We need an AC servo motor for the feed axes of machining centres, complete with its mounting plate and toothed belt pulley. The buyer is a machining company that runs a few hundred of these machines and pays for every repair. Its fitters want to change the shaft seal or the position feedback with hand tools, leaving the rotor in. Plan on 1,500 a year at about €750 each to make. We're a motor builder: we machine, stamp and wind. There's no money for pressure die-casting dies, and our winders lay every coil by hand.

It has to give 1.8 kW at 1500 rpm: 11.5 N m all day, 34 N m in peaks, 2500 rpm at most. The existing drives supply 200 V three-phase, 15 A continuous and 42 A peak, and expect 5000 pulses a turn with index and commutation signals, on 5 V pairs. The belt pulls 1470 N sideways at its middle, and the shaft may see 490 N along it, either way. Bearings should last 40,000 hours at 1500 rpm under that load. Expect coolant, chips and a 40 °C shop. Fans clog, so don't count on one. Insulation is class F.

The motor end is the usual 180 square flange: 114.3 pilot, four 13.5 holes on a 200 circle, and a 35 mm shaft reaching 79 mm out, with a 10 x 8 x 60 key. The pulley has 28 teeth for an HTD 8M belt 50 wide, centred 47.5 mm ahead of the flange. The machine has four M10 bolts at 219 x 168 mm, and we need at least 20 mm of belt tensioning along the long side. Existing cables fit MS3102A22-22P and MS3102A20-29P receptacles. Keep within 300 mm behind the flange and 150 mm above the shaft axis, and under 38 kg complete, because two people lift it in.

**Design reasoning**

**Torque without expensive magnets**

11.5 N m at 157 rad/s is 1.8 kW, so the rating agrees with itself. The belt already gives the ratio, so I drive the pulley directly and leave out a gearbox.

The magnets are the first cost decision. Neodymium would shorten the core, but the buyer gives me 300 mm behind the flange and a tight price. Ferrite fits that length: sixteen arcs of 68 g, in two rows of eight, inside a core 105 mm long. On the 95.5 mm rotor, 34 N m is a shear of 34 / (0.0478 m x 0.0315 m²) = 23 kPa, which ferrite can reach at peak current.

The core has 36 slots and eight poles. Cogging repeats 72 times a turn, every 5°, so I stagger the two magnet rows by 2.5° to set one against the other. A moulded cage between the rows spaces the magnets. A glass band holds them, leaving 0.75 mm of air to the stator.

Because the coils are laid by hand, all 36 are alike: twelve turns of four 0.9 mm wires, spanning four slots. Twelve in series make a phase of 144 turns. I estimate 162 V between lines at 2500 rpm when cold, which leaves 38 V of the supply for the winding's own drop. That is 93.4 V per phase at 262 rad/s, so 15 A gives 3 x 93.4 / 262 x 15 = 16.0 N m. Ferrite loses about 0.2 % per kelvin. With the magnets 80 K warmer this falls to 13.4 N m, or 12.9 after drag. At 42 A I estimate 36.5 N m. With the magnets at 120 °C, a core 100 mm long would give 33.5 N m before 0.5 of drag, which is short of 34. The 5 % more length gives 33.5 x 1.05 - 0.5 = 34.7 N m, a margin of only 2 %.

Heat is the harder limit. Each phase holds 1.14 kg of copper, which is 50 m of conductor and 0.47 Ω at 120 °C. The loss is 3 x 15² x 0.47 = 317 W, and there is no fan. I plan for a housing at 110 °C and choose the fits and the electronics for that.

**A housing that carries heat and stays liftable**

An iron frame would be stiff and familiar. An aluminium one of this section weighs about 3.7 kg and an iron one 9.9 kg, and those 6 kg would take the complete unit past 38 kg. Pressure casting is ruled out, so the frame is an extrusion in 6063-T6, sawn to 182 mm and bored. The profile brings the bolt channels and the corner recesses for the M12 screws with it. The brackets and the connector pedestal are A356 from gravity dies, with draft on the cast walls and 1.5 mm of stock on the brackets' turned faces.

The frame is heated to 160 °C and shrunk over the core with 0.25 mm of interference. Aluminium grows more than steel, so with the frame at 110 °C and the core at 120 °C only 0.11 mm is left. To hold 34 N m at a friction of 0.15 the joint needs 0.06 MPa. The thinnest wall round the core, 6.5 mm, still gives about 4 MPa, so I leave out a key.

Four M8 x 240 bolts tie the brackets together. When hot, the aluminium outgrows them by about 0.24 mm over 226 mm, which adds some 10 kN to each. That is why they are class 10.9. They have only 12 mm of thread in the front casting, so the tightening torque must still be worked out against stripping it.

**The belt pulls on an overhang**

The belt's middle is 69 mm ahead of the front bearing's centre, and the bearings are 175.5 mm apart. The front one takes 1470 x 244.5 / 175.5 = 2048 N and the rear one 578 N. With 490 N along the shaft, the front bearing's equivalent load is about 2.2 kN. A 6208 rated near 30 kN would last (30 / 2.2)³ million turns, or 28,000 hours. A 6308 on the same 40 mm journal, near 40 kN, gives about 67,000. I take the 6308, sealed.

The front bearing locates the shaft both ways, between a holding plate behind and a shimmed cup ring in front. The rear 6206 slides in its bore against a wave washer, because frame and shaft grow apart by about 0.19 mm between the bearings. The shaft is C45. At the circlip groove, 37.5 mm across, the belt bends it with 1470 N x 57.5 mm = 85 N m, or 16 MPa. Even a notch factor of 4 makes that only 65, and C45 bears some 250 in rotating bending. The flange standard sets its size, not its strength.

The pulley is a stock 28-8M-50, bought flanged, bored and keywayed, since cutting teeth ourselves would need another machine. An end washer clamps it against the shaft's shoulder. The belt's edge runs 22.5 mm ahead of the flange, so a plate 18 mm thick leaves 4.5 mm. The plate's slots are 35 mm long, which gives an M10 bolt 25 mm of travel.

**Feedback at the hot end**

A code disc straight on the motor's shaft would save two bearings. But 0.02 mm of sideways play at a track radius of 23 mm is 0.9 mrad, and one pulse is only 1.26 mrad. So the disc runs on its own short shaft in two preloaded 6802 bearings. A ready-made encoder would have to stand the same heat and match eight poles. Building ours from bought optics lets me choose parts rated to 125 °C and keep the unit inside the rear bracket.

The encoder's shaft sits on a 1:10 taper. Left free to turn there, a new encoder could be set only with a DC supply and a meter on its signals. So a 2 mm pin beside the taper enters a slot in the encoder's shaft and fixes its angle. Jigs set every disc to this slot and every leaf to its housing, so that the commutation signal U rises within 0.5° of the same place. A steel leaf 0.8 mm thick stops the housing from turning but lets it follow run-out and heat growth. I estimate 6000 N m/rad and a resonance near 1.3 kHz, still to be tested. Arc slots in the leaf trim the zero by 5° each way. That is enough, as jigs set the magnets to the pin and the core to the frame within 1° each. Once the zero is trimmed, the place of a notch in the leaf's end is marked on the rear bracket.

**Leads, coolant and the fitter's hands**

The power contacts reach 11 mm below their flange. Set straight on the frame, they would end about 5 mm above the winding's jumpers, too close for soldered leads. A pedestal 23 mm high gives that room. Three 2.5 mm² leads rise through a silicone grommet, and frame and pedestal each have their own earth lead on a bare pad. The encoder lead plugs into its board, so the encoder comes out without a soldering iron.

A lip seal facing outward keeps coolant off the front bearing. O-rings seal the cup ring and the rear cover, gaskets the connectors, and sealant both frame joints.

Assembly starts with the wound core in the frame. The rotor, already carrying the front bracket and its bearings, goes in from the front. The rear bracket and tie bolts follow, then leads and pedestal. Direct current then locks the rotor while the encoder is set. Cover, plate and pulley come last.

To change the shaft seal, the fitter takes off the pulley and the key, and hooks the seal out of the cup ring from the front. The plate's bore is 114.4 mm, so the plate can stay on. To change the encoder, he removes the cover, unplugs the lead, and takes out the dust plug, the leaf's two end screws and the clamping screw. The taper locks itself, so the encoder's shaft has an M5 thread: a screw in it pushes against a set screw that he first puts in the motor's shaft. He takes the set screw out again, turns the new encoder's shaft onto the pin with a screwdriver, and sets the leaf's notch to the mark.

**Against the brief**

- Continuous 11.5 N m: 12.9 calculated with the magnets at 100 °C, and 12.3 if they reach the core's 120 °C. The temperature rise within class F is to be tested. At 110 °C the housing's 0.22 m² sheds about 150 W to the shop, at 10 W/m²K, and at 11.5 N m the winding alone makes 250. The path for the rest through the plate must be calculated first.
- Peak 34 N m: to be tested, and a weak spot. I estimate 36.5 with the magnets at 100 °C, but only 34.7 at 120 °C. A field calculation, also of demagnetising when cold, must settle the core's length before release.
- 2500 rpm on 200 V: 162 V estimated without load, to be tested. The inductive drop under load has yet to be calculated.
- 5000 pulses, index and commutation: met, from 2500 lines doubled in the sensor. The 5 V pairs: not met yet. Their line drivers must go on the main board and aren't in the model.
- Belt and axial loads: met for strength. The four M4 screws on each side of the bearing share 490 N, 123 N each, where a class 8.8 one bears 5 kN. The bearing's hold isn't shown: at 110 °C the aluminium outgrows it by 0.09 mm across and 0.03 along, so its fit and the shim's pinch need working out.
- Bearing life: to be tested. The rating gives 67,000 hours, with the wave washer's push still to be added, but in sealed bearings this hot the grease may well give out first. They and the encoder's two 6802 bearings therefore have fluorinated grease, and the sealed ones fluorocarbon seals, which cost more. The grease's life at 110 °C must still be worked out for all four against the 40,000 hours.
- Flange, shaft, belt, bolts and receptacles: met, drawn to the brief's sizes, with the belt's middle at 47.5 mm and the slots at 219 x 168. Tensioning is 25 mm.
- Space: met, with 273 mm behind the flange to the cover screws and 134 mm above the axis, not counting the machine's own cable plugs. They need more than the 16 mm left, so the buyer must say whether the 150 includes them.
- Mass: I budgeted 29.6 kg and the pieces add up to about 33.5. That is inside 38, to be confirmed on the scale.
- Coolant: to be tested. Nitrile is good for about 100 °C, and the ends may also reach 110 °C. The shaft seal, O-rings, gaskets and the lips of the holding screws' bonded washers are therefore fluorocarbon rubber, good for about 200 °C, to be tested in the buyer's coolant.
- Repair with hand tools and the rotor in: met for the shaft seal and the encoder. A new encoder's zero can differ from the old one's by 1° from the jigs, 0.5° from the pin's play and 0.3° from the mark, so by less than 2°. With four pole pairs that is 8° of the current's cycle, which costs 1 % of the torque and leaves 35.2 x 0.99 - 0.5 = 34.3 N m in peaks at 120 °C.
- €750: not costed, which has to be done before release. Ferrite, the extrusion, gravity castings and the stock pulley serve it.

design.py (build123d, millimetres) builds the pieces and their assembly, and ends with product, the parts list, where each made piece names the folder of its shop programs. Its other words: bodies: what moves as one, the first standing still; joins: how the copies of a body hold; joints: a tree, each at 0 in the pose drawn; cables: drawn only; order: each copy with the way it comes from, and how far; show: about six seconds of the product at work; stands: false if it is held, hung or bolted down; mounted: what a wall, door or bench holds; in_place: wound, tied or threaded where it sits; carries: the load of its use; yearly: how many are made in a year; spec: the ratings, loads, sizes and flows of such a product; drives: what moves each axis; tools: tool points with their payload. Part 1 of 2:

FILE: design.py
"""AC servo motor, 1.8 kW at 1500 rpm, frame size 180, with its slotted mounting plate and belt pulley.

Pieces are drawn about the motor's axis: z runs from the mounting face to the rear, y is up.
A name that ends in _AT is a station on that axis.
"""
import math

from build123d import *


STOCK = 1.5  # on the machined faces of castings
LEAD = 0.5  # lead-in chamfers
DRAFT, CORE_DRAFT, MOULD_DRAFT = 1, 2, 0.7
GASKET, GASKET_FITTED = 1, 0.8
CLEAR = {2: 2.4, 2.5: 2.9, 3: 3.4, 4: 4.5, 5: 5.5, 8: 9, 12: 13.5}
PITCH = {2: 0.4, 2.5: 0.45, 3: 0.5, 4: 0.7, 5: 0.8, 8: 1.25, 12: 1.75}

# Flange, servo frame size 180: pilot 114.3 h7, four holes 13.5 on PCD 200
SIZE, FLANGE_T, FLANGE_R, FLANGE_EDGE = 180, 18, 30, 3
PILOT_D, PILOT_H, PILOT_PLAY = 114.3, 3.2, 0.02
MOUNT_PCD, SPOT_D, SPOT_DEPTH = 200, 26, 1
MOUNT_XY = MOUNT_PCD / 2 * math.cos(math.radians(45))

# Frame; its sides and underside repeat the top
FRAME_AT, SEAM_AT, REAR_AT = 21, 203, 266
FRAME_L = SEAM_AT - FRAME_AT
RECESS_R, EDGE_R = 16, 1
ARM = MOUNT_XY - RECESS_R  # half the width of each face
BAND_W, GROOVE_W, GROOVE_DEPTH, GROOVE_R = 58, 10, 10, 4
TIE_X, TIE_Y = 47.5, 80
FRONT_BORE, REAR_BORE, SPIGOT_L, SPIGOT_PLAY, SPIGOT_ID = 153, 155, 4, 0.1, 142
LEAD_HOLE_D, LEAD_HOLE_AT = 28, 179
EARTH_AT, EARTH_X, EARTH_PAD_W, EARTH_PAD_L, EARTH_PAD_DEPTH = 155, 6, 9, 14, 0.3  # bare pads for the earth lugs of frame and pedestal
GROMMET, RUBBER_TIGHT = (25, 12), 0.3  # bore and length
M3_TAP, M4_TAP, M5_TAP, EARTH_TAP, POST_TAP, TAIL_TAP = 8, 10, 12, 8, 7, 9  # depths of blind threads

# Stator: 36 slots, 8 poles, double layer lap winding in star
CORE_AT, SHEETS, SHEET_T = 68, 210, 0.5
CORE_L = SHEETS * SHEET_T
CORE_BORE, SHRINK = 97, 0.25  # the frame goes on at 160 C; 0.11 of the fit is left with the frame at 110 C and the core at 120 C
SLOTS, TOOTH_W, SLOT_IN, SLOT_OUT, SLOT_R, MOUTH_W, MOUTH_R = 36, 3.8, 51, 71, 1, 2.4, 49.5
WELD_GROOVES, WELD_GROOVE_R = 4, 1.5
LINER_T, LINER_CUFF, WEDGE_T, END_FIBRE_D, END_FIBRE_T = 0.25, 3, 0.6, 150, 1
COIL_SPAN, COIL_STRAIGHT, COIL_LEG, COIL_NOSE = 4, 4, 16, 6
INNER_LAYER, OUTER_LAYER, COIL_GAP = (51.7, 61.5), (62.5, 70.2), 0.45
PHASE_COILS = (0, 1, 5)  # of every nine
JUMPER_R, JUMPER_D, JUMPER_FIRST, JUMPER_STEP, JUMPER_OPEN, STAR_ANGLE = 73, 3, 7, 4, 6, 102

# Rotor
POLES, YOKE_D, SEAT_D, SEAT_TIGHT, RING_TIGHT = 8, 75, 48, 0.05, 0.08
MAGNET_R, MAGNET_ARC, MAGNET_CROWN, MAGNET_EDGE, MAGNET_GLUE, STAGGER = 47.4, 39, 24, 5, 0.05, 2.5
BAND_D, RING_D, RING_T = 95.5, 94, 8
CAGE_T, CAGE_H, CAGE_PLAY, FINGER_L, FINGER_H, FINGER_PLAY = 2, 4.5, 0.2, 12, 2.5, 0.1
YOKE_AT, YOKE_L = CORE_AT - CAGE_T / 2, CORE_L + CAGE_T
MAGNET_PLAY = 0.2  # each magnet lies against the cage and stays clear of its balance ring
MAGNET_L = CORE_L / 2 - MAGNET_PLAY

# Shaft end 35 x 79 with key DIN 6885 A 10 x 8 x 60
SHAFT_D, SHAFT_END, SHAFT_SHOULDER = 35, -79, -3
KEY_W, KEY_H, KEY_L, KEY_SEAT, KEY_HUB, KEY_AT = 10, 8, 60, 5, 3.3, -43
END_TAP = 20
COLLAR_D, NECK_D, TAIL_D = 52, 38, 17
STUB_D, STUB_L, STUB_TAPER, STUB_FREE = 9.25, 14, 0.1, 1.5  # encoder taper 9.25, 1:10
TAPER_PIN_R, TAPER_PIN_OUT, TAPER_SLOT_DEPTH = 6.2, 3, 2  # a dowel beside the taper sets the angle of the encoder's shaft

# Bearings 6308 and 6206 with circlips DIN 471, seal 40 x 62 x 8
FRONT_BEARING, FRONT_BEARING_AT = (40, 90, 23), 10
REAR_BEARING, REAR_BEARING_AT = (30, 62, 16), 189
JOURNAL_TIGHT, BORE_PLAY = 0.01, 0.02
FRONT_CLIP, REAR_CLIP = (37.5, 1.75, 46.5), (28.6, 1.5, 35.5)  # groove, thickness, outside
CLIP_PLAY = 0.1
SEAL, SEAL_AT = (40, 62, 8), -1.5
WAVE, WAVE_FITTED, WAVE_FREE = (53, 61, 0.5, 4), 3, 5  # bore, outside, thickness and waves

# Front bracket, cup ring, shim and holding plate
HUB_D, HUB_END = 114, FRONT_BEARING_AT + FRONT_BEARING[2]
POCKET_FLOOR, RIBS, RIB_W, CAST_R = 9, 8, 6, 3
CUP_D, CUP_AT, CUP_SEAT, CUP_BORE, CUP_RELIEF, CUP_PLAY = 108, -2, 4.5, 56, 80, 0.04
CUP_PCD, CUP_NOTCH_W, CUP_NOTCH_DEPTH, RECESS_D = 101, 8.5, 3, 109
CUP_O_RING, CUP_GROOVE_D, CUP_GROOVE_W, CUP_GROOVE_AT, O_RING_LEAD = (87, 1.5), 87.7, 2, 6, (0.8, 1.2)  # seals the spigot, inside the screws
SHIM_T, HOLDER_T = 0.3, 5  # the shim is picked so that the outer ring is pinched

# Rear bracket and cover
REAR_L, REAR_HALF = REAR_AT - SEAM_AT, 89
PAD_W, NOTCH_X, NOTCH_Y, NOTCH_AT, NOTCH_R = 42, 37.5, 70, 247, 5
ROOM_D, WEB_FRONT, WEB_REAR = 150, 6, 14
REAR_HUB_D, REAR_HUB_END, CLIP_ROOM_D, CLIP_ROOM_DEPTH, TAIL_HOLE = 80, -16, 46, 3, 18
POST_X, POST_D, POST_TOP = 52, 14, 17
GROUND_XY = (0, 55)  # boss for the screen's lug
COVER_T, COVER_INSET, COVER_NOTCH, COVER_R = 3, 3, 0.5, 3  # outline
O_RING_BORE, O_RING_CORD, O_GROOVE_W, O_GROOVE_DEPTH = 154, 2, 2.7, 1.5
O_RING_R = (O_RING_BORE + O_RING_CORD) / 2

# Receptacles MS3102A22-22P and MS3102A20-29P: flange, hole pitch, thread, mouth, rear shell
POWER_SHELL, POWER_AT = (41.3, 31.75, 34.9, 31.4, 30), 176
SIGNAL_SHELL, SIGNAL_AT = (38.1, 29.4, 31.75, 28.2, 27), 245
SHELL_FLANGE, SHELL_H, SHELL_REAR, INSERT_TOP, PIN_TOP, PIN_TAIL = 3, 19, 7, 4, 15, 11
POWER_PIN_D, POWER_PIN_PITCH, SIGNAL_PIN_D, SIGNAL_HOLE = 3.6, 9.6, 1.6, 29
PEDESTAL_H, PEDESTAL_TOP, PEDESTAL_W, PEDESTAL_FRONT, PEDESTAL_REAR, PEDESTAL_R = 23, 43, 53, 33, 26, 4
PEDESTAL_BORE, BAY_W, BAY_FRONT, BAY_H, BOND_PAD_DEPTH = 34, 24, 28.5, 5, 1
LUG_T = 0.8
LABEL_L, LABEL_W, LABEL_T, LABEL_R, LABEL_AT = 75, 56, 0.3, 3, 81.5

# Encoder, 5000 pulses with index and commutation tracks, all of it rated to 125 C; heights count from its housing
FLEX_T, FLEX_H, FLEX_R, FLEX_GAP, FLEX_ARM_W, FLEX_END, FLEX_SLOT = 0.8, 88, 10, 2, 20, (11, 18), 10
FLEX_LEG_W, FLEX_LEG_L, FLEX_LEG_Y = 1.6, 22, 23
ENCODER_AT = SEAM_AT + POST_TOP + FLEX_T
ENCODER_BEARING, ENCODER_BEARING_Z = (15, 24, 5), 0.5
SPACER, PRELOAD_WAVE, PRELOAD_FREE = (15.1, 17.5, 2), (19.5, 23.5, 0.25, 3), 3  # the spacer parts the inner rings, and the spring presses the outer ones apart
ENCODER_D, ENCODER_HUB_D, ENCODER_HUB_PCD, ENCODER_LIP_D, DECK_FROM, DECK = 76, 38, 31, 21.5, 10, 15
BOARD_T, BOARD_HOLE_D, BOARD_SCREW_HOLE = 1.6, 9, 2.7
ARRAY, DISC_D, DISC_T, DISC_GAP, TRACK_R = (6, 5, 1.7), 54, 1, 1, 23
DISC_Z = DECK + BOARD_T + ARRAY[2] + DISC_GAP
SPINDLE_SHOULDER_D, SPINDLE_FLANGE_D, SPINDLE_FLANGE_T, SPINDLE_PILOT_D, SPINDLE_L = 17.5, 28, 3, 16, DISC_Z + 3
SPINDLE_TIGHT = 0.005  # ground to k5; the bearings are C3, as the fit, the taper and heat all widen their inner rings
FORCING_THREAD = 5  # the M4 screw passes through it; an M5 screw in its place forces the encoder off the taper
ZERO_SLOT_W, ZERO_SLOT_DEPTH = 1.6, 1.5  # for the screwdriver that turns the encoder's shaft onto its pin
ZERO_MARK_R = 0.5  # notch in the leaf's end; its place is marked on the rear bracket
RING_WALL, RING_H, RING_PCD, RING_BOSS_D, SLEEVE_D, SLEEVE_BORE, SLEEVE_H = 2, 15, 63, 6.5, 10, 5.5, 7.5
SLEEVE_BAR_L = 40
BOARD_Z = DECK + RING_H
DETECTOR_W, DETECTOR_FROM, DETECTOR_R = 36, 15.5, 35.3
DETECTOR_SCREWS, DETECTOR_PINS = [(-10, -29.5), (10, -29.5)], [(-15.5, -25.5), (15.5, -25.5)]  # all outside the disc's rim
DOWEL_D, DOWEL_L, DOWEL_OUT, DOWEL_TIGHT, DOWEL_PLAY = 2, 6, 2.5, 0.02, 0.05
LINK_NETS = ["GND", "LAMP", "W", "V", "U", "A", "B", "Z", "SEL", "+5V"]
LINK_Y, LINK_PINS, LINK_PITCH, LINK_W, LINK_PIN_W, LINK_TAIL, LINK_HOLE = -31, len(LINK_NETS), 1.27, 2.1, 0.4, 1, 0.65
HEADER_MOUTH, HEADER_PINS, HEADER_PITCH, HEADER_W, HEADER_DEPTH, HEADER_H = 30, 15, 2, 34, 9.4, 6.4  # Molex DuraClik, side entry
LED_PITCH, LED_HOLE = 2.54, 0.7

# Mounting plate
PLATE_W, PLATE_H, PLATE_T, PLATE_R, PLATE_BORE = 270, 200, 18, 2, PILOT_D + 0.1
PLATE_SLOT_X, PLATE_SLOT_Y, PLATE_SLOT_L, PLATE_SLOT_W = 109.5, 84, 35, 11
AXIS_HEIGHT = PLATE_H / 2

# Pulley 28-8M-50 for an HTD belt 50 wide, with the grooves of ISO 13050 H8M; it is bought flanged, bored and keywayed
TEETH, BELT_PITCH, CORD_HEIGHT = 28, 8, 0.686
PULLEY_D = round(TEETH * BELT_PITCH / math.pi - 2 * CORD_HEIGHT, 2)
BELT_GROOVE_DEPTH, BELT_GROOVE_R, FLANK_ANGLE, TIP_R = 3.6, 2.63, 7, 0.9
TEETH_FROM, TEETH_TO, PULLEY_END = -74.5, -20.5, -91
PULLEY_COLLAR_D, PULLEY_PLAY = 62.5, 0.03
BEAD_H, BEAD_L = 1, 1.5  # rolled up behind each flange
PULLEY_HUB_D, PULLEY_BACK, PULLEY_RECESS_D, PULLEY_GRIP = 50, -14, 48, 0.5
GUIDE_D, GUIDE_FLAT_D, GUIDE_T, GUIDE_FLARE = 80, 71, 2, 10
END_WASHER_D, END_WASHER_T, SINK_D = 46, 10, 17.92  # countersunk for ISO 10642 M8


def polar(r, angle):
    return r * math.cos(math.radians(angle)), r * math.sin(math.radians(angle))


def circle_of(count, diameter, start=0):
    return [polar(diameter / 2, start + k * 360 / count) for k in range(count)]


def pinwheel(x, y):
    return [(x, y), (-y, x), (-x, -y), (y, -x)]


def square_of(pitch):
    return pinwheel(pitch / 2, pitch / 2)


def level(z):
    return Plane.XY.offset(z)


def on_top(station, height=SIZE / 2):
    """A plane on the top face, its y pointing to the rear."""
    return Plane((0, height, station), x_dir=(-1, 0, 0), z_dir=(0, 1, 0))


def drill_depth(size, tap):
    return tap + 3 * PITCH[size]


MOUNT_HOLES = pinwheel(MOUNT_XY, MOUNT_XY)
TIE_HOLES, COVER_HOLES = pinwheel(-TIE_X, TIE_Y), pinwheel(TIE_X, TIE_Y)
CUP_HOLES, HOLDER_HOLES = circle_of(4, CUP_PCD), circle_of(4, CUP_PCD, 45)
POSTS = [(-POST_X, 0), (POST_X, 0)]
EARTH_XY, BOND_XY = (-EARTH_X, EARTH_AT - POWER_AT), (EARTH_X, EARTH_AT - POWER_AT)
FLEX_HOLES, RING_HOLES = circle_of(4, ENCODER_HUB_PCD, 45), circle_of(4, RING_PCD, 45)
POWER_PINS = square_of(POWER_PIN_PITCH)
SIGNAL_PINS = circle_of(11, 20) + circle_of(5, 10, 36) + [(0, 0)]
LINK_PLACES = [((k - (LINK_PINS - 1) / 2) * LINK_PITCH, LINK_Y) for k in range(LINK_PINS)]
PLATE_SLOTS = [(i * PLATE_SLOT_X, j * PLATE_SLOT_Y) for i in (-1, 1) for j in (-1, 1)]


def turned(profile, mode=Mode.ADD):
    """Revolves a profile of (diameter, z) into the part that is being built."""
    with BuildSketch(Plane.XZ) as half:
        Polygon(*[(d / 2, z) for d, z in profile], align=None)
    return revolve(half.sketch, Axis.Z, mode=mode)


def ring_profile(bore, outside, length, edge=LEAD):
    return [(bore + 2 * edge, 0), (outside - 2 * edge, 0), (outside, edge), (outside, length - edge),
            (outside - 2 * edge, length), (bore + 2 * edge, length), (bore, length - edge), (bore, edge)]


def holes(plane, points, diameter, depth):
    """Plain holes from a plane down into the part that is being built."""
    with BuildSketch(plane) as circles:
        with Locations(*points):
            Circle(diameter / 2)
    extrude(circles.sketch, -depth, mode=Mode.SUBTRACT)


def tapped(plane, points, size, tap):
    """Blind threads, with the tap drill's run-on and point under them."""
    r, deep = (size - PITCH[size]) / 2, drill_depth(size, tap)
    with BuildPart(mode=Mode.PRIVATE) as hole:
        turned([(0, 0), (size, 0), (size, -tap), (2 * r, -tap), (2 * r, -deep), (0, -deep - 0.6 * r)])
    with Locations(*[plane.location * Pos(x, y) for x, y in points]):
        add(hole.part, mode=Mode.SUBTRACT)


def cross_section(half, arm=ARM, edge=EDGE_R):
    """The motor's outline: a square whose corners are cut back round the mounting screws."""
    with BuildSketch() as outline:
        Rectangle(2 * half, 2 * half)
        with Locations(*square_of(2 * arm + SIZE)):
            RectangleRounded(SIZE, SIZE, MOUNT_XY - arm, mode=Mode.SUBTRACT)
        fillet([v for v in outline.vertices() if max(abs(v.X), abs(v.Y)) > half - 0.01], edge)
    return outline.sketch


def rib_pockets(inner, outer, z, depth):
    """Cores the pockets between a bracket's hub, rim and ribs, from z up or down."""
    with BuildPart(mode=Mode.PRIVATE) as pocket:
        with BuildSketch(level(z)) as sector:
            Polygon((0, 0), (SIZE, 0), polar(SIZE, 360 / RIBS), align=None)
            offset(amount=-RIB_W / 2)
            Circle(outer / 2, mode=Mode.INTERSECT)
            Circle(inner / 2, mode=Mode.SUBTRACT)
            fillet(sector.vertices(), CAST_R + 1)
        extrude(amount=abs(depth), dir=(0, 0, math.copysign(1, depth)), taper=CORE_DRAFT)
        fillet(pocket.edges().filter_by_position(Axis.Z, z + depth - 0.01, z + depth + 0.01), CAST_R - 1)
    with PolarLocations(0, RIBS):
        add(pocket.part, mode=Mode.SUBTRACT)


def lean(height, angle=CORE_DRAFT):
    """What a diameter changes by over a drafted height."""
    return 2 * height * math.tan(math.radians(angle))


# Housing

def frame_section():
    with BuildSketch() as section:
        add(cross_section(SIZE / 2))
        for x in (-1, 1):
            with PolarLocations(SIZE / 2, 4):
                with Locations((0, x * (BAND_W + GROOVE_W) / 2)):
                    RectangleRounded(2 * GROOVE_DEPTH, GROOVE_W, GROOVE_R, mode=Mode.SUBTRACT)
        with Locations(*TIE_HOLES, *COVER_HOLES):
            Circle(CLEAR[8] / 2, mode=Mode.SUBTRACT)
    return section.sketch


FRAME_BORE = [(FRONT_BORE + 2 * LEAD, 0), (FRONT_BORE, LEAD), (FRONT_BORE, CORE_AT - FRAME_AT), (REAR_BORE, CORE_AT - FRAME_AT),
              (REAR_BORE, FRAME_L - LEAD), (REAR_BORE + 2 * LEAD, FRAME_L)]


def earth_pad(plane, xy, depth):
    """A spot face under a lug and its barrel; it is masked, and stays bare."""
    with BuildSketch(plane) as pad:
        with Locations((xy[0], xy[1] + EARTH_PAD_L / 2)):
            SlotCenterToCenter(EARTH_PAD_L, EARTH_PAD_W, rotation=90)
    extrude(pad.sketch, -depth, mode=Mode.SUBTRACT)
    tapped(plane.offset(-depth), [xy], 4, EARTH_TAP)


def make_frame():
    with BuildPart() as frame:
        extrude(frame_section(), FRAME_L)
        turned([(0, 0), *FRAME_BORE, (0, FRAME_L)], Mode.SUBTRACT)
        holes(on_top(LEAD_HOLE_AT - FRAME_AT), [(0, 0)], LEAD_HOLE_D, SIZE / 4)
        tapped(on_top(POWER_AT - FRAME_AT), square_of(POWER_SHELL[1]), 3, M3_TAP)
        earth_pad(on_top(POWER_AT - FRAME_AT), EARTH_XY, EARTH_PAD_DEPTH)
    return frame.part


def front_casting():
    flange_top, rim_top, hub_top = FLANGE_T + SPOT_DEPTH, FRAME_AT + SPIGOT_L + STOCK, HUB_END + STOCK
    face, core = -PILOT_H - STOCK, FRONT_BEARING[1] - 2 * STOCK
    with BuildPart() as casting:
        with BuildSketch(level(FLANGE_EDGE), mode=Mode.PRIVATE) as flange:
            RectangleRounded(SIZE, SIZE, FLANGE_R)
        extrude(flange.sketch, FRAME_AT + STOCK - FLANGE_EDGE, taper=DRAFT)
        extrude(flange.sketch, FLANGE_EDGE + STOCK, dir=(0, 0, -1), taper=45)
        with BuildSketch(level(flange_top)):
            with Locations(*square_of(2 * ARM + SIZE)):
                RectangleRounded(SIZE, SIZE, RECESS_R)
        extrude(amount=FLANGE_T, taper=-CORE_DRAFT, mode=Mode.SUBTRACT)
        rim, pilot = FRONT_BORE + 2 * STOCK, PILOT_D + 2 * STOCK
        turned([(0, face), (pilot, face), (pilot + 1, -STOCK), (pilot + 1, FRAME_AT), (rim + 1, FRAME_AT), (rim, rim_top), (SPIGOT_ID + 1, rim_top),
                (SPIGOT_ID, FRAME_AT + STOCK), (HUB_D, FRAME_AT + STOCK), (HUB_D - lean(hub_top - FRAME_AT), hub_top), (0, hub_top)])
        rib_pockets(HUB_D + 1, SPIGOT_ID - 1, FRAME_AT + STOCK, POCKET_FLOOR - FRAME_AT - STOCK)
        recess = RECESS_D - 2 * STOCK
        turned([(0, face), (recess, face), (recess - 1, CUP_SEAT - STOCK), (core - lean(hub_top), CUP_SEAT - STOCK), (core, hub_top), (0, hub_top)], Mode.SUBTRACT)
    return casting.part


PILOT = PILOT_D - PILOT_PLAY
FRONT_SPIGOT, FRONT_SEAT = FRONT_BORE - SPIGOT_PLAY, FRONT_BEARING[1] + BORE_PLAY
FRONT_OUTSIDE = [(PILOT - 2 * LEAD, -PILOT_H), (PILOT, LEAD - PILOT_H), (PILOT, 0)]
FRONT_INSIDE = [(RECESS_D + LEAD, -PILOT_H), (RECESS_D, LEAD / 2 - PILOT_H), (RECESS_D, CUP_SEAT), (FRONT_SEAT + O_RING_LEAD[0], CUP_SEAT),
                (FRONT_SEAT, CUP_SEAT + O_RING_LEAD[1]), (FRONT_SEAT, HUB_END - LEAD), (FRONT_SEAT + 2 * LEAD, HUB_END)]
FRONT_RIM = [(FRONT_SPIGOT - 2 * LEAD, FRAME_AT + SPIGOT_L), (FRONT_SPIGOT, FRAME_AT + SPIGOT_L - LEAD), (FRONT_SPIGOT, FRAME_AT)]
BEYOND = 2 * SIZE  # a diameter clear of every piece


def make_front_bracket():
    with BuildPart() as bracket:
        add(front_casting())
        turned([*FRONT_OUTSIDE, (BEYOND, 0), (BEYOND, FRAME_AT), *FRONT_RIM[::-1], (HUB_D + 10, FRAME_AT + SPIGOT_L), (HUB_D + 10, HUB_END), *FRONT_INSIDE[::-1]], Mode.INTERSECT)
        holes(level(FRAME_AT), MOUNT_HOLES, SPOT_D, FRAME_AT - FLANGE_T)
        holes(level(FRAME_AT), MOUNT_HOLES, CLEAR[12], FRAME_AT)
        holes(level(FRAME_AT), TIE_HOLES, 8, FRAME_AT)
        holes(level(HUB_END), HOLDER_HOLES, CLEAR[4], HUB_END - CUP_SEAT)
        tapped(-level(CUP_SEAT), CUP_HOLES, 4, M4_TAP)
    return bracket.part


REAR_SPIGOT, REAR_SEAT = REAR_BORE - SPIGOT_PLAY, REAR_BEARING[1] + BORE_PLAY
WAVE_AT = REAR_BEARING_AT + REAR_BEARING[2]
SEAT_FLOOR = WAVE_AT + WAVE_FITTED - SEAM_AT
REAR_RIM = [(REAR_SPIGOT - 2 * LEAD, -SPIGOT_L), (REAR_SPIGOT, LEAD - SPIGOT_L), (REAR_SPIGOT, 0)]
REAR_INSIDE = [(REAR_SEAT + 2 * LEAD, REAR_HUB_END), (REAR_SEAT, REAR_HUB_END + LEAD), (REAR_SEAT, SEAT_FLOOR), (CLIP_ROOM_D, SEAT_FLOOR),
               (CLIP_ROOM_D, SEAT_FLOOR + CLIP_ROOM_DEPTH), (TAIL_HOLE, SEAT_FLOOR + CLIP_ROOM_DEPTH)]


def rear_casting():
    top, hub_end, rim_end = REAR_L + STOCK, REAR_HUB_END - STOCK, -SPIGOT_L - STOCK
    rim, core, floor_d = REAR_BORE + 2 * STOCK, REAR_BEARING[1] - 2 * STOCK, ROOM_D - lean(top - WEB_REAR)
    with BuildPart() as casting:
        with BuildSketch(level(-STOCK)):
            add(cross_section(REAR_HALF, edge=2))
        extrude(amount=top + STOCK, taper=DRAFT)
        with BuildSketch(level(-STOCK)):
            with Locations((0, SIZE / 2 + STOCK + 1)):
                Rectangle(PAD_W + 1, 10, align=(Align.CENTER, Align.MAX))
        extrude(amount=top + STOCK, taper=DRAFT)
        turned([(0, hub_end), (REAR_HUB_D - lean(-hub_end), hub_end), (REAR_HUB_D, -STOCK), (SPIGOT_ID, -STOCK), (SPIGOT_ID + 1, rim_end), (rim, rim_end), (rim + 1, -STOCK), (0, 0)])
        rib_pockets(REAR_HUB_D + 1, SPIGOT_ID - 1, -STOCK, WEB_FRONT + STOCK)
        turned([(0, hub_end), (core, hub_end), (core - lean(SEAT_FLOOR - hub_end), SEAT_FLOOR - STOCK), (0, SEAT_FLOOR - STOCK)], Mode.SUBTRACT)
        turned([(0, WEB_REAR), (floor_d, WEB_REAR), (ROOM_D, top), (0, top)], Mode.SUBTRACT)
        fillet(casting.edges().filter_by(GeomType.CIRCLE).filter_by_position(Axis.Z, WEB_REAR, WEB_REAR), 2 * CAST_R)
        with BuildSketch(level(WEB_REAR)):
            with Locations(*POSTS, GROUND_XY):
                Circle(POST_D / 2)
        extrude(amount=POST_TOP + STOCK - WEB_REAR, taper=10)
    return casting.part


def notches(margin=0.0):
    """The four notches for the heads of the tie bolts."""
    with BuildSketch() as corners:
        with PolarLocations(0, 4):
            with Locations((margin - NOTCH_X, NOTCH_Y - margin)):
                RectangleRounded(SIZE / 6, SIZE / 6, NOTCH_R, align=(Align.MAX, Align.MIN))
    return corners.sketch


def make_rear_bracket():
    with BuildPart() as bracket:
        add(rear_casting())
        turned([*REAR_RIM, (BEYOND, 0), (BEYOND, REAR_L), (TAIL_HOLE, REAR_L), *REAR_INSIDE[::-1], (REAR_HUB_D + 10, REAR_HUB_END), (REAR_HUB_D + 10, -SPIGOT_L)], Mode.INTERSECT)
        with BuildSketch(level(NOTCH_AT - SEAM_AT)):
            add(notches())
        extrude(amount=REAR_L, mode=Mode.SUBTRACT)
        holes(level(REAR_L), TIE_HOLES, CLEAR[8], REAR_L)
        tapped(level(REAR_L), COVER_HOLES, 5, M5_TAP)
        with BuildSketch(level(REAR_L)):
            Circle(O_RING_R + O_GROOVE_W / 2)
            Circle(O_RING_R - O_GROOVE_W / 2, mode=Mode.SUBTRACT)
        extrude(amount=-O_GROOVE_DEPTH, mode=Mode.SUBTRACT)
        holes(level(POST_TOP + 2 * STOCK), [*POSTS, GROUND_XY], POST_D, 2 * STOCK)
        tapped(level(POST_TOP), [*POSTS, GROUND_XY], 3, POST_TAP)
        split(bisect_by=on_top(0), keep=Keep.BOTTOM)
        holes(on_top(SIGNAL_AT - SEAM_AT), [(0, 0)], SIGNAL_HOLE, SIZE / 8)
        tapped(on_top(SIGNAL_AT - SEAM_AT), square_of(SIGNAL_SHELL[1]), 3, M3_TAP)
    return bracket.part


def cover_outline():
    with BuildSketch() as outline:
        add(cross_section(REAR_HALF - COVER_INSET, ARM - COVER_INSET / 2, COVER_R))
        with Locations((0, SIZE / 2 - LEAD)):
            RectangleRounded(PAD_W - 2, 20, COVER_R / 2, align=(Align.CENTER, Align.MAX))
        add(notches(COVER_NOTCH), mode=Mode.SUBTRACT)
        with Locations(*COVER_HOLES):
            Circle(CLEAR[5] / 2, mode=Mode.SUBTRACT)
    return outline.sketch


def make_rear_cover():
    with BuildPart() as cover:
        extrude(cover_outline(), COVER_T)
    return cover.part


def make_o_ring(radius, cord):
    with BuildPart() as ring:
        Torus(radius, cord / 2)
    return ring.part


def pedestal_skin(stock=0.0):
    with BuildPart() as skin:
        for z in (-stock, PEDESTAL_H + stock):
            side, front, rear = (foot + (PEDESTAL_TOP / 2 - foot) * z / PEDESTAL_H for foot in (PEDESTAL_W / 2, PEDESTAL_FRONT, PEDESTAL_REAR))
            with BuildSketch(level(z)):
                with Locations((0, (rear - front) / 2)):
                    RectangleRounded(2 * side, front + rear, PEDESTAL_R)
        loft(ruled=True)
    return skin.part


def pedestal_room(stock=0.0):
    with BuildPart() as room:
        for z in (-stock, BAY_H):
            with BuildSketch(level(z)):
                RectangleRounded(BAY_W - lean(z), BAY_FRONT - z / 4, CAST_R, align=(Align.CENTER, Align.MAX))
        loft(ruled=True)
        turned([(0, -stock), (PEDESTAL_BORE + lean(stock), -stock), (PEDESTAL_BORE - lean(PEDESTAL_H + stock), PEDESTAL_H + stock), (0, PEDESTAL_H + stock)])
    return room.part


def make_pedestal():
    with BuildPart() as pedestal:
        add(pedestal_skin())
        add(pedestal_room(), mode=Mode.SUBTRACT)
        holes(level(PEDESTAL_H), square_of(POWER_SHELL[1]), CLEAR[3], PEDESTAL_H)
        earth_pad(level(BAY_H).rotated((0, 180, 0)), (-BOND_XY[0], BOND_XY[1]), BOND_PAD_DEPTH)
    return pedestal.part


def make_pedestal_gasket():
    with BuildPart() as gasket:
        with BuildSketch():
            with Locations((0, (PEDESTAL_REAR - PEDESTAL_FRONT) / 2)):
                RectangleRounded(PEDESTAL_W, PEDESTAL_FRONT + PEDESTAL_REAR, PEDESTAL_R)
            Circle(PEDESTAL_BORE / 2, mode=Mode.SUBTRACT)
            RectangleRounded(BAY_W, BAY_FRONT, CAST_R, align=(Align.CENTER, Align.MAX), mode=Mode.SUBTRACT)
            with Locations(*square_of(POWER_SHELL[1])):
                Circle(CLEAR[3] / 2, mode=Mode.SUBTRACT)
        extrude(amount=GASKET)
    return gasket.part


def make_label():
    with BuildPart() as label:
        with BuildSketch():
            RectangleRounded(LABEL_W, LABEL_L, LABEL_R)
        extrude(amount=LABEL_T)
    return label.part


# Stator

def slot_half(r, inset=0.0):
    """Half the width of a slot between parallel teeth."""
    half = math.pi / SLOTS
    return r * math.tan(half) - (TOOTH_W / 2 + inset) / math.cos(half)


def slot_band(inner, outer, inset=0.0):
    return [(inner, -slot_half(inner, inset)), (outer, -slot_half(outer, inset)), (outer, slot_half(outer, inset)), (inner, slot_half(inner, inset))]


def slot_shape():
    mouth = [(CORE_BORE / 2 - 1, MOUTH_W / 2), (MOUTH_R, MOUTH_W / 2)]
    with BuildSketch() as slot:
        Polygon(*[(x, -y) for x, y in mouth], *slot_band(SLOT_IN - WEDGE_T, SLOT_OUT), *mouth[::-1], align=None)
        fillet(slot.vertices().group_by(Axis.X)[-1], SLOT_R)
    return slot.sketch


def make_lamination():
    with BuildPart() as lamination:
        with BuildSketch():
            Circle((REAR_BORE + SHRINK) / 2)
            Circle(CORE_BORE / 2, mode=Mode.SUBTRACT)
            with PolarLocations(0, SLOTS):
                add(slot_shape(), mode=Mode.SUBTRACT)
            with PolarLocations(REAR_BORE / 2, WELD_GROOVES, 45):
                Circle(WELD_GROOVE_R, mode=Mode.SUBTRACT)
        extrude(amount=SHEET_T)
    return lamination.part


def make_slot_insulation():
    """A paper liner and a wedge in each slot, and the fibre end sheet; varnished together, they are drawn as one"""
    with BuildSketch() as paper:
        Polygon(*slot_band(SLOT_IN - WEDGE_T, SLOT_OUT), align=None)
        fillet(paper.vertices().group_by(Axis.X)[-1], SLOT_R)
    with BuildSketch() as room:
        Polygon(*slot_band(SLOT_IN, SLOT_OUT - LINER_T, LINER_T), align=None)
        fillet(room.vertices().group_by(Axis.X)[-1], SLOT_R - LINER_T)
    with BuildPart() as insulation:
        add(Pos(Z=CORE_L) * make_ring(2 * MOUTH_R, END_FIBRE_D, END_FIBRE_T))
        for section, mode in ((paper, Mode.ADD), (room, Mode.SUBTRACT)):
            with BuildSketch(level(-LINER_CUFF)):
                with PolarLocations(0, SLOTS):
                    add(section.sketch)
            extrude(amount=CORE_L + 2 * LINER_CUFF, mode=mode)
    return insulation.part


COIL_TURN = COIL_SPAN * 180 / SLOTS  # from a coil's nose to either of its sides


def coil():
    """Twelve turns of four wires of 0.9: one side lies at the bottom of a slot, the other at the top of the fourth slot on."""
    out = COIL_STRAIGHT + COIL_LEG
    with BuildPart() as loop:
        for layer, turn in ((OUTER_LAYER, -COIL_TURN), (INNER_LAYER, COIL_TURN)):
            for z, angle in ((-out, 0), (-COIL_STRAIGHT, turn), (CORE_L + COIL_STRAIGHT, turn), (CORE_L + out, 0)):
                with BuildSketch(level(z).rotated((0, 0, angle))):
                    Polygon(*slot_band(*layer, COIL_GAP), align=None)
            loft(ruled=True)
        for z, way in ((-out, -1), (CORE_L + out, 1)):
            with BuildSketch(level(z)):
                Polygon(*slot_band(INNER_LAYER[0], OUTER_LAYER[1], COIL_GAP), align=None)
            extrude(amount=way * COIL_NOSE)
        tips = loop.edges().filter_by(Axis.Y).group_by(Axis.Z)
        chamfer(tips[0] + tips[-1], COIL_NOSE / 2)
    return loop.part


def phase_of(nose):
    return next(phase for phase in range(3) if (nose - 3 * phase) % 9 in PHASE_COILS)


def make_phase_insulation():
    """A separator between the layers in each slot, a sleeve between them in both end windings, and a sheet wherever two phases lie side by side.
    They are laid in with the coils; varnished together, they are drawn as one"""
    between, out = (INNER_LAYER[1] + OUTER_LAYER[0]) / 2, COIL_STRAIGHT + COIL_LEG
    waist = between * math.cos(math.radians(COIL_TURN / 2))
    ends = [lambda z: -z, lambda z: CORE_L + z]
    with BuildPart() as sheets:
        for end in ends:
            for (inner, outer), turn in (((between, OUTER_LAYER[1]), -COIL_TURN), ((INNER_LAYER[0], between), COIL_TURN)):
                for z, angle in ((COIL_STRAIGHT, turn), (out, 0)):
                    with BuildSketch(level(end(z)).rotated((0, 0, angle))):
                        with Locations((inner, 0)):
                            Rectangle(outer - inner, 2 * LINER_T, align=(Align.MIN, Align.CENTER))
                loft(ruled=True)
            with BuildSketch(Plane.XZ):
                tip, slope = out + COIL_NOSE, COIL_NOSE / 2
                Polygon(*[(r, end(z)) for r, z in ((INNER_LAYER[0], out), (OUTER_LAYER[1], out), (OUTER_LAYER[1], tip - slope), (OUTER_LAYER[1] - slope, tip),
                                                   (INNER_LAYER[0] + slope, tip), (INNER_LAYER[0], tip - slope))], align=None)
            extrude(amount=LINER_T, both=True)
    with BuildPart() as insulation:
        with BuildSketch(Plane.XZ.rotated((0, 0, 90 / SLOTS))):
            with BuildLine():
                for side in (-LINER_T / 2, LINER_T / 2):
                    Line(*[(between + side, end(COIL_STRAIGHT)) for end in ends])
                    for end in ends:
                        ThreePointArc((between + side, end(COIL_STRAIGHT)), (waist + side, end(COIL_STRAIGHT + COIL_LEG / 2)), (between + side, end(out - LINER_T)))
                for end in ends:
                    Line((between - LINER_T / 2, end(out - LINER_T)), (between + LINER_T / 2, end(out - LINER_T)))
            make_face()
        revolve(axis=Axis.Z)
        with BuildSketch(level(-LINER_CUFF)):
            with PolarLocations(between, SLOTS, 180 / SLOTS):
                Rectangle(TOOTH_W, TOOTH_W + 2 * LINER_T)
        extrude(amount=CORE_L + 2 * LINER_CUFF, mode=Mode.SUBTRACT)
        with Locations(*[Rot(Z=(k + 0.5) * 360 / SLOTS) for k in range(SLOTS) if phase_of(k) != phase_of(k + 1)]):
            add(sheets.part)
    return insulation.part


def jumper_z(phase):
    return CORE_L + JUMPER_FIRST + phase * JUMPER_STEP


def make_winding(phase):
    """The twelve coils of one phase. They lie in series; their jumpers are drawn as one wire from the lead to the star point"""
    noses = [(first + 3 * phase + 9 * group) * 360 / SLOTS for group in range(SLOTS // 9) for first in PHASE_COILS]
    leg = COIL_TURN * ((JUMPER_FIRST + phase * JUMPER_STEP - COIL_STRAIGHT) / COIL_LEG - 1)
    one = coil()
    with BuildPart() as winding:
        with BuildSketch(Plane.XZ.rotated((0, 0, STAR_ANGLE))):
            with Locations((JUMPER_R, jumper_z(phase))):
                RegularPolygon(JUMPER_D / 2, 6, rotation=30)
        revolve(axis=Axis.Z, revolution_arc=360 - JUMPER_OPEN)
        with Locations(*[Rot(Z=angle + leg) * Pos(JUMPER_R, 0, jumper_z(phase)) for angle in noses]):
            Box(2 * JUMPER_D, JUMPER_D / 2, JUMPER_D / 3, align=(Align.MAX, Align.CENTER, Align.CENTER))
        with Locations(*[Rot(Z=angle) for angle in noses]):
            add(one)
    return winding.part


def make_star_splice():
    """The ends of the three windings are soldered to its face at y = 0."""
    with BuildPart() as splice:
        Box(JUMPER_D + 1, JUMPER_D, 3 * JUMPER_STEP, align=(Align.CENTER, Align.MAX, Align.CENTER))
        fillet(splice.edges().filter_by(Axis.Z).group_by(Axis.Y)[0], JUMPER_D / 2)
    return splice.part


def make_earth_lug():
    """Ring terminal M4 for 2.5 mm2."""
    with BuildPart() as lug:
        with BuildSketch():
            Circle(4)
            Rectangle(4.4, 7, align=(Align.CENTER, Align.MIN))
            Circle(2.15, mode=Mode.SUBTRACT)
        extrude(amount=LUG_T)
        with Locations(Pos(0, 8.5, 2.3) * Rot(X=90)):
            Cylinder(2.3, 6)
    return lug.part


def make_screen_lug():
    """Solder tag M3."""
    with BuildPart() as lug:
        with BuildSketch():
            Circle(3.2)
            Rectangle(3, 8, align=(Align.CENTER, Align.MIN))
            Circle(1.6, mode=Mode.SUBTRACT)
        extrude(amount=0.5)
    return lug.part


# Rotor

def taper(z):
    """The diameter of the encoder's taper at a height above its housing's face."""
    return STUB_D - STUB_TAPER * z


FRONT_JOURNAL, REAR_JOURNAL = FRONT_BEARING[0] + JOURNAL_TIGHT, REAR_BEARING[0] + JOURNAL_TIGHT
ROTOR_SEAT, RING_BORE = SEAT_D + SEAT_TIGHT, SEAT_D + SEAT_TIGHT - RING_TIGHT
RING_ATS = (YOKE_AT - RING_T, YOKE_AT + YOKE_L)
JOURNAL_END, TAIL_END = WAVE_AT + 4, ENCODER_AT + STUB_L
FRONT_GROOVE = (FRONT_BEARING_AT - FRONT_CLIP[1] - CLIP_PLAY, FRONT_BEARING_AT)
REAR_GROOVE = (WAVE_AT, WAVE_AT + REAR_CLIP[1] + CLIP_PLAY)
SHAFT_FRONT = [(SHAFT_D - 2, SHAFT_END), (SHAFT_D, SHAFT_END + 1), (SHAFT_D, SHAFT_SHOULDER), (FRONT_JOURNAL - LEAD, SHAFT_SHOULDER), (FRONT_JOURNAL, SHAFT_SHOULDER + 1),
               (FRONT_JOURNAL, HUB_END), (COLLAR_D - 2 * LEAD, HUB_END), (COLLAR_D, HUB_END + LEAD)]
STUB = [(taper(z), ENCODER_AT + z) for z in (STUB_L - LEAD, -STUB_FREE)]
SHAFT_REAR = [(STUB[0][0] - 2 * LEAD, TAIL_END), *STUB, (TAIL_D, ENCODER_AT - STUB_FREE), (TAIL_D, JOURNAL_END),
              (REAR_JOURNAL - 2 * LEAD, JOURNAL_END), (REAR_JOURNAL, JOURNAL_END - LEAD), (REAR_JOURNAL, REAR_BEARING_AT),
              (NECK_D, REAR_BEARING_AT), (NECK_D, RING_ATS[1] + RING_T + 2), (ROTOR_SEAT - 1, RING_ATS[1] + RING_T + 2), (ROTOR_SEAT, RING_ATS[1] + RING_T),
              (ROTOR_SEAT, RING_ATS[0]), (COLLAR_D, RING_ATS[0])]


def make_shaft():
    with BuildPart() as shaft:
        turned([(0, SHAFT_END), *SHAFT_FRONT, *SHAFT_REAR[::-1], (0, TAIL_END)])
        for (start, end), clip in ((FRONT_GROOVE, FRONT_CLIP), (REAR_GROOVE, REAR_CLIP)):
            turned([(clip[0], start), (COLLAR_D, start), (COLLAR_D, end), (clip[0], end)], Mode.SUBTRACT)
        with BuildSketch(on_top(KEY_AT, SHAFT_D / 2)):
            SlotOverall(KEY_L, KEY_W, rotation=90)
        extrude(amount=-KEY_SEAT, mode=Mode.SUBTRACT)
        tapped(-level(SHAFT_END), [(0, 0)], 8, END_TAP)
        tapped(level(TAIL_END), [(0, 0)], 4, TAIL_TAP)
        holes(level(ENCODER_AT - STUB_FREE), [(TAPER_PIN_R, 0)], DOWEL_D - DOWEL_TIGHT, DOWEL_L - TAPER_PIN_OUT)
    return shaft.part


def make_ring(bore, outside, length, edge=0.0):
    with BuildPart() as ring:
        turned(ring_profile(bore, outside, length, edge) if edge else [(bore, 0), (outside, 0), (outside, length), (bore, length)])
    return ring.part


def make_rotor_yoke():
    return make_ring(SEAT_D, YOKE_D, YOKE_L, LEAD)


def make_balance_ring():
    return make_ring(RING_BORE, RING_D, RING_T, LEAD)


def make_magnet():
    """A ferrite arc, thinned at its edges against cogging."""
    inner = YOKE_D / 2 + MAGNET_GLUE
    with BuildPart() as magnet:
        with BuildSketch():
            with BuildLine():
                ThreePointArc(polar(inner, MAGNET_ARC / 2), (inner, 0), polar(inner, -MAGNET_ARC / 2))
                ThreePointArc(polar(MAGNET_R, MAGNET_CROWN / 2), (MAGNET_R, 0), polar(MAGNET_R, -MAGNET_CROWN / 2))
                for side in (-1, 1):
                    Polyline(polar(inner, side * MAGNET_ARC / 2), polar(inner + MAGNET_EDGE, side * MAGNET_ARC / 2), polar(MAGNET_R, side * MAGNET_CROWN / 2))
            make_face()
        extrude(amount=MAGNET_L, dir=(0, 0, 1))
    return magnet.part


def make_magnet_cage():
    """It lies between the two rows of magnets. Its fingers fill the gaps between them, and so set their pitch and the stagger of the rows."""
    inner = (YOKE_D + CAGE_PLAY) / 2
    half = 180 / POLES - MAGNET_ARC / 2 - math.degrees(FINGER_PLAY / 2 / inner)
    with BuildPart() as cage:
        add(make_ring(2 * inner, 2 * (inner + CAGE_H), CAGE_T))
        for row, way in enumerate((-1, 1)):
            with BuildSketch(level(row * CAGE_T)):
                with PolarLocations(0, POLES, 180 / POLES + row * STAGGER):
                    Polygon(*[polar(inner + LEAD + h, side * half) for h, side in ((0, -1), (FINGER_H, -1), (FINGER_H, 1), (0, 1))], align=None)
            extrude(amount=FINGER_L, dir=(0, 0, way), taper=MOULD_DRAFT)
    return cage.part


def make_key():
    with BuildPart() as key:
        with BuildSketch():
            SlotOverall(KEY_L, KEY_W, rotation=90)
        extrude(amount=KEY_H)
    return key.part


def make_bearing(sizes, raceway=0.0):
    """Inner and outer ring; the balls and seals are drawn with the outer one, and reach into the inner ring's raceway"""
    bore, outside, width = sizes
    step, edge = (outside - bore) * 0.32, 0.025 * bore
    land = lambda d: [(d, 0.3 * width), (d - 2 * raceway, 0.4 * width), (d - 2 * raceway, 0.6 * width), (d, 0.7 * width)] if raceway else []
    with BuildPart() as inner:
        turned([(bore + 2 * edge, 0), (bore + step, 0), *land(bore + step), (bore + step, width), (bore + 2 * edge, width), (bore, width - edge), (bore, edge)])
    with BuildPart() as outer:
        turned([(outside - step, 0), (outside - 2 * edge, 0), (outside, edge), (outside, width - edge), (outside - 2 * edge, width), (outside - step, width),
                (outside - step, width - 0.4), (bore + step + 0.1, width - 0.4), *land(bore + step + 0.1)[::-1], (bore + step + 0.1, 0.4), (outside - step, 0.4)])
    return inner.part, outer.part


def make_circlip(sizes):
    groove, thickness, outside = sizes
    with BuildPart() as clip:
        with BuildSketch():
            Circle(outside / 2)
            with Locations((0, outside / 2 - 1.5)):
                RectangleRounded(13, 7, 2)
            Circle(groove / 2, mode=Mode.SUBTRACT)
            Rectangle(2, outside, align=(Align.CENTER, Align.MIN), mode=Mode.SUBTRACT)
            with Locations((-3.7, outside / 2 - 0.7), (3.7, outside / 2 - 0.7)):
                Circle(1.1, mode=Mode.SUBTRACT)
        extrude(amount=thickness)
    return clip.part


def make_wave_washer(sizes, fitted):
    """As fitted."""
    bore, outside, thickness, waves = sizes
    step, ramp = 180 / waves, 35
    flat, mean = step - ramp, (bore + outside) / 4
    with BuildPart() as washer:
        for k in range(2 * waves):
            for angle, high in ((-flat / 2, k % 2), (flat / 2, k % 2), (step - flat / 2, (k + 1) % 2)):
                with BuildSketch(Plane.XZ.rotated((0, 0, step * k + angle))):
                    with Locations((mean, high * (fitted - thickness))):
                        Rectangle((outside - bore) / 2, thickness, align=(Align.CENTER, Align.MIN))
            loft(ruled=True)
    return washer.part


def make_oil_seal():
    """Its lip points outward, against coolant."""
    shaft, outside, width = SEAL
    with BuildPart() as seal:
        turned([(outside + RUBBER_TIGHT, 0), (outside + RUBBER_TIGHT, width), (shaft + 3, width), (shaft + 3, width - 3), (shaft - 0.4, 3), (shaft + 2, 1.5), (shaft + 6, 1.5),
                (shaft + 6, width - 2), (outside - 4, width - 2), (outside - 4, 0)])
    return seal.part


CUP_SPIGOT, CUP_END, SEAL_FLOOR = FRONT_BEARING[1] - CUP_PLAY, FRONT_BEARING_AT - SHIM_T, SEAL_AT + SEAL[2]
CUP_OUTSIDE = [(CUP_SPIGOT - 2 * LEAD, CUP_END), (CUP_SPIGOT, CUP_END - LEAD), (CUP_SPIGOT, CUP_SEAT), (CUP_D, CUP_SEAT), (CUP_D, CUP_AT + LEAD), (CUP_D - 2 * LEAD, CUP_AT)]
CUP_INSIDE = [(SEAL[1] + LEAD, CUP_AT), (SEAL[1], SEAL_AT), (SEAL[1], SEAL_FLOOR), (CUP_BORE, SEAL_FLOOR), (CUP_BORE, CUP_END - 1), (CUP_RELIEF, CUP_END - 1), (CUP_RELIEF, CUP_END)]


def make_cup_ring():
    with BuildPart() as cup:
        turned(CUP_OUTSIDE + CUP_INSIDE)
        turned([(CUP_GROOVE_D, CUP_GROOVE_AT), (CUP_D, CUP_GROOVE_AT), (CUP_D, CUP_GROOVE_AT + CUP_GROOVE_W), (CUP_GROOVE_D, CUP_GROOVE_AT + CUP_GROOVE_W)], Mode.SUBTRACT)
        for start, depth in ((0, CUP_NOTCH_DEPTH), (45, CUP_SEAT - CUP_AT)):
            with BuildSketch(level(CUP_AT)):
                with PolarLocations(CUP_PCD / 2 + CUP_NOTCH_W / 2, 4, start):
                    SlotCenterToCenter(CUP_NOTCH_W, CUP_NOTCH_W)
            extrude(amount=depth, mode=Mode.SUBTRACT)
        holes(level(CUP_SEAT), CUP_HOLES, CLEAR[4], CUP_SEAT - CUP_AT)
    return cup.part


def make_shim():
    return make_ring(CUP_RELIEF, FRONT_BEARING[1] - LEAD, SHIM_T)


def make_holding_plate():
    with BuildPart() as plate:
        add(make_ring(CUP_RELIEF, HUB_D, HOLDER_T))
        holes(level(HOLDER_T), HOLDER_HOLES, 4, HOLDER_T)
    return plate.part


# Encoder

SPACER_Z = ENCODER_BEARING_Z + ENCODER_BEARING[2]
ENCODER_BEARING_ZS = (ENCODER_BEARING_Z, SPACER_Z + SPACER[2])
ENCODER_SEAT, ENCODER_SEAT_L = ENCODER_BEARING[1] + BORE_PLAY, ENCODER_BEARING_ZS[1] + ENCODER_BEARING[2]
HOUSING_OUTSIDE = [(ENCODER_HUB_D - 2 * LEAD, 0), (ENCODER_HUB_D, LEAD), (ENCODER_HUB_D, DECK_FROM), (ENCODER_D, DECK_FROM), (ENCODER_D, DECK)]
HOUSING_INSIDE = [(ENCODER_SEAT + LEAD, 0), (ENCODER_SEAT, LEAD / 2), (ENCODER_SEAT, ENCODER_SEAT_L), (ENCODER_LIP_D, ENCODER_SEAT_L), (ENCODER_LIP_D, DECK)]
FLEX_TAP = 6


def make_encoder_housing():
    with BuildPart() as housing:
        turned(HOUSING_OUTSIDE + HOUSING_INSIDE[::-1])
        tapped(-level(0), FLEX_HOLES, 2.5, FLEX_TAP)
        holes(level(DECK), RING_HOLES, 2.5, DECK - DECK_FROM)
        holes(level(DECK), DETECTOR_SCREWS, 2, DECK - DECK_FROM)
        holes(level(DECK), DETECTOR_PINS, DOWEL_D - DOWEL_TIGHT, DECK - DECK_FROM)
    return housing.part


SPINDLE_JOURNAL, SPINDLE_PILOT = ENCODER_BEARING[0] + SPINDLE_TIGHT, SPINDLE_PILOT_D - BORE_PLAY
SPINDLE_OUTSIDE = [(SPINDLE_JOURNAL - LEAD, 0), (SPINDLE_JOURNAL, LEAD), (SPINDLE_JOURNAL, ENCODER_SEAT_L), (SPINDLE_SHOULDER_D, ENCODER_SEAT_L), (SPINDLE_SHOULDER_D, DISC_Z - SPINDLE_FLANGE_T),
                   (SPINDLE_FLANGE_D, DISC_Z - SPINDLE_FLANGE_T), (SPINDLE_FLANGE_D, DISC_Z), (SPINDLE_PILOT, DISC_Z), (SPINDLE_PILOT, SPINDLE_L - LEAD), (SPINDLE_PILOT - 2 * LEAD, SPINDLE_L)]
SPINDLE_INSIDE = [(taper(LEAD) + 2 * LEAD, 0), (taper(LEAD), LEAD), (taper(STUB_L + 1), STUB_L + 1), (FORCING_THREAD, STUB_L + 1), (FORCING_THREAD, SPINDLE_L)]


def make_encoder_shaft():
    with BuildPart() as spindle:
        turned(SPINDLE_OUTSIDE + SPINDLE_INSIDE[::-1])
        with BuildSketch(level(SPINDLE_L)):
            Rectangle(SPINDLE_FLANGE_D, ZERO_SLOT_W)
        extrude(amount=-ZERO_SLOT_DEPTH, mode=Mode.SUBTRACT)
        with BuildSketch():
            Rectangle(SPINDLE_SHOULDER_D / 2, DOWEL_D + DOWEL_PLAY, align=(Align.MIN, Align.CENTER))
        extrude(amount=TAPER_SLOT_DEPTH, mode=Mode.SUBTRACT)
    return spindle.part

def make_encoder_mount():
    """A leaf with a broad rigid frame. Four legs along x tie the frame to the hub, and four along y to the two ends. Torque only pulls and
    pushes the legs (6000 N m/rad, 1.3 kHz with the encoder); run-out and end float bend them. The slots in the ends trim the zero."""
    arm, leg_side, end_side = FLEX_ARM_W / 2, FLEX_LEG_Y - FLEX_LEG_W / 2, POST_X - FLEX_LEG_W / 2
    with BuildPart() as leaf:
        with BuildSketch() as outline:
            RectangleRounded(2 * POST_X + FLEX_LEG_W, FLEX_H, FLEX_R)
            Circle(ENCODER_HUB_D / 2 + FLEX_GAP, mode=Mode.SUBTRACT)
            with Locations(*[(0, side * (FLEX_LEG_Y + way * (FLEX_LEG_W + FLEX_GAP) / 2)) for side in (-1, 1) for way in (-1, 1)]):
                SlotOverall(FLEX_ARM_W + 2 * FLEX_LEG_L, FLEX_GAP, mode=Mode.SUBTRACT)
            Rectangle(FLEX_ARM_W + 2 * FLEX_GAP, 2 * leg_side, mode=Mode.SUBTRACT)
            Circle(ENCODER_HUB_D / 2)
            Rectangle(FLEX_ARM_W, 2 * FLEX_LEG_Y)
            with GridLocations(2 * end_side - FLEX_GAP, 0, 2, 1):
                SlotOverall(FLEX_END[1] + 2 * FLEX_LEG_L, FLEX_GAP, rotation=90, mode=Mode.SUBTRACT)
            with Locations(*POSTS):
                RectangleRounded(FLEX_END[0] + 2 * FLEX_GAP, FLEX_END[1] + 2 * FLEX_GAP, 2 * FLEX_GAP, mode=Mode.SUBTRACT)
                RectangleRounded(*FLEX_END, FLEX_GAP)
                Rectangle(FLEX_LEG_W, FLEX_END[1] + 2 * FLEX_LEG_L)
            roots = [(arm, leg_side), (end_side, FLEX_END[1] / 2), (end_side + FLEX_LEG_W, FLEX_END[1] / 2)]
            fillet([v for v in outline.vertices() if any(math.dist((abs(v.X), abs(v.Y)), root) < 0.01 for root in roots)], FLEX_GAP / 2)
            Circle(ENCODER_LIP_D / 2, mode=Mode.SUBTRACT)
            with Locations((POST_X + FLEX_END[0] / 2, 0)):
                Circle(ZERO_MARK_R, mode=Mode.SUBTRACT)
            with Locations(*FLEX_HOLES):
                Circle(CLEAR[2.5] / 2, mode=Mode.SUBTRACT)
            for middle in (0, 180):
                with BuildLine(mode=Mode.PRIVATE) as way:
                    CenterArc((0, 0), POST_X, middle - FLEX_SLOT / 2, FLEX_SLOT)
                SlotArc(way.wire(), CLEAR[3], mode=Mode.SUBTRACT)
        extrude(amount=FLEX_T)
    return leaf.part


def make_emitter_holder():
    """The dust ring between deck and main board, with the sleeve for the lamp."""
    inner, middle, down = ENCODER_D - 2 * RING_WALL, (ENCODER_D - RING_WALL) / 2, (0, 0, -1)
    with BuildPart() as holder:
        turned([(inner + lean(RING_H, MOULD_DRAFT), 0), (ENCODER_D - lean(RING_H, MOULD_DRAFT), 0), (ENCODER_D, RING_H), (inner, RING_H)])
        with BuildSketch(level(RING_H)):
            with Locations(*RING_HOLES):
                Circle(RING_BOSS_D / 2)
            with PolarLocations(RING_PCD / 2, 4, 45):
                Rectangle(middle - RING_PCD / 2, RING_WALL, align=(Align.MIN, Align.CENTER))
        extrude(amount=RING_H, dir=down, taper=MOULD_DRAFT)
        with BuildSketch(level(RING_H)):
            with Locations((0, -TRACK_R)):
                Circle(SLEEVE_D / 2)
                Rectangle(SLEEVE_BAR_L, RING_WALL)
        extrude(amount=SLEEVE_H, dir=down, taper=MOULD_DRAFT)
        for points, diameter, height in ((RING_HOLES, CLEAR[2.5], RING_H), ([(0, -TRACK_R)], SLEEVE_BORE, SLEEVE_H)):
            with BuildSketch(level(RING_H)):
                with Locations(*points):
                    Circle(diameter / 2)
            extrude(amount=height, dir=down, taper=-MOULD_DRAFT, mode=Mode.SUBTRACT)
    return holder.part


def make_main_board():
    with BuildPart() as board:
        add(make_ring(BOARD_HOLE_D, ENCODER_D, BOARD_T))
        holes(level(BOARD_T), RING_HOLES, BOARD_SCREW_HOLE, BOARD_T)
        holes(level(BOARD_T), [(x * LED_PITCH / 2, -TRACK_R) for x in (-1, 1)], LED_HOLE, BOARD_T)
        holes(level(BOARD_T), LINK_PLACES, LINK_HOLE, BOARD_T)
    return board.part


def make_detector_board():
    with BuildPart() as board:
        with BuildSketch():
            with Locations((0, -DETECTOR_FROM)):
                Rectangle(DETECTOR_W, DETECTOR_R, align=(Align.CENTER, Align.MAX))
            Circle(DETECTOR_R, mode=Mode.INTERSECT)
            with Locations(*DETECTOR_SCREWS):
                Circle(1.1, mode=Mode.SUBTRACT)
            with Locations(*DETECTOR_PINS):
                Circle((DOWEL_D + DOWEL_PLAY) / 2, mode=Mode.SUBTRACT)
        extrude(amount=BOARD_T)
    return board.part


def make_photo_array():
    """A phased array: the diodes of A, B and their inverses are interleaved along one track, so it needs no slit mask and bears some skew.
    It compares each channel with its inverse, doubles the disc's 2500 lines, and holds the lamp's light steady by the lamp's current."""
    with BuildPart() as chip:
        Box(*ARRAY, align=(Align.CENTER, Align.CENTER, Align.MIN))
    return chip.part


def make_emitter():
    """A TO-46 can with a collimating lens."""
    with BuildPart() as lamp:
        turned([(0, 0), (5.4, 0), (5.4, 0.3), (4.7, 0.3), (4.7, 4.5), (0, 4.5)])
        with Locations((0, 0, 4)):
            Sphere(2.1)
        with GridLocations(LED_PITCH, 0, 2, 1):
            Box(0.4, 0.4, 3, align=(Align.CENTER, Align.CENTER, Align.MAX))
    return lamp.part


def make_dust_plug():
    """It shuts the main board's hole once the encoder's shaft is clamped."""
    stem = BOARD_HOLE_D + RUBBER_TIGHT
    with BuildPart() as plug:
        turned([(0, -BOARD_T - 1), (stem - 1, -BOARD_T - 1), (stem, -BOARD_T), (stem, 0), (BOARD_HOLE_D + 3, 0), (BOARD_HOLE_D + 3, 1.5), (0, 1.5)])
    return plug.part


def make_link_contact():
    with BuildPart() as pin:
        Box(LINK_PIN_W, LINK_PIN_W, RING_H + LINK_TAIL, align=(Align.CENTER, Align.CENTER, Align.MIN))
    return pin.part
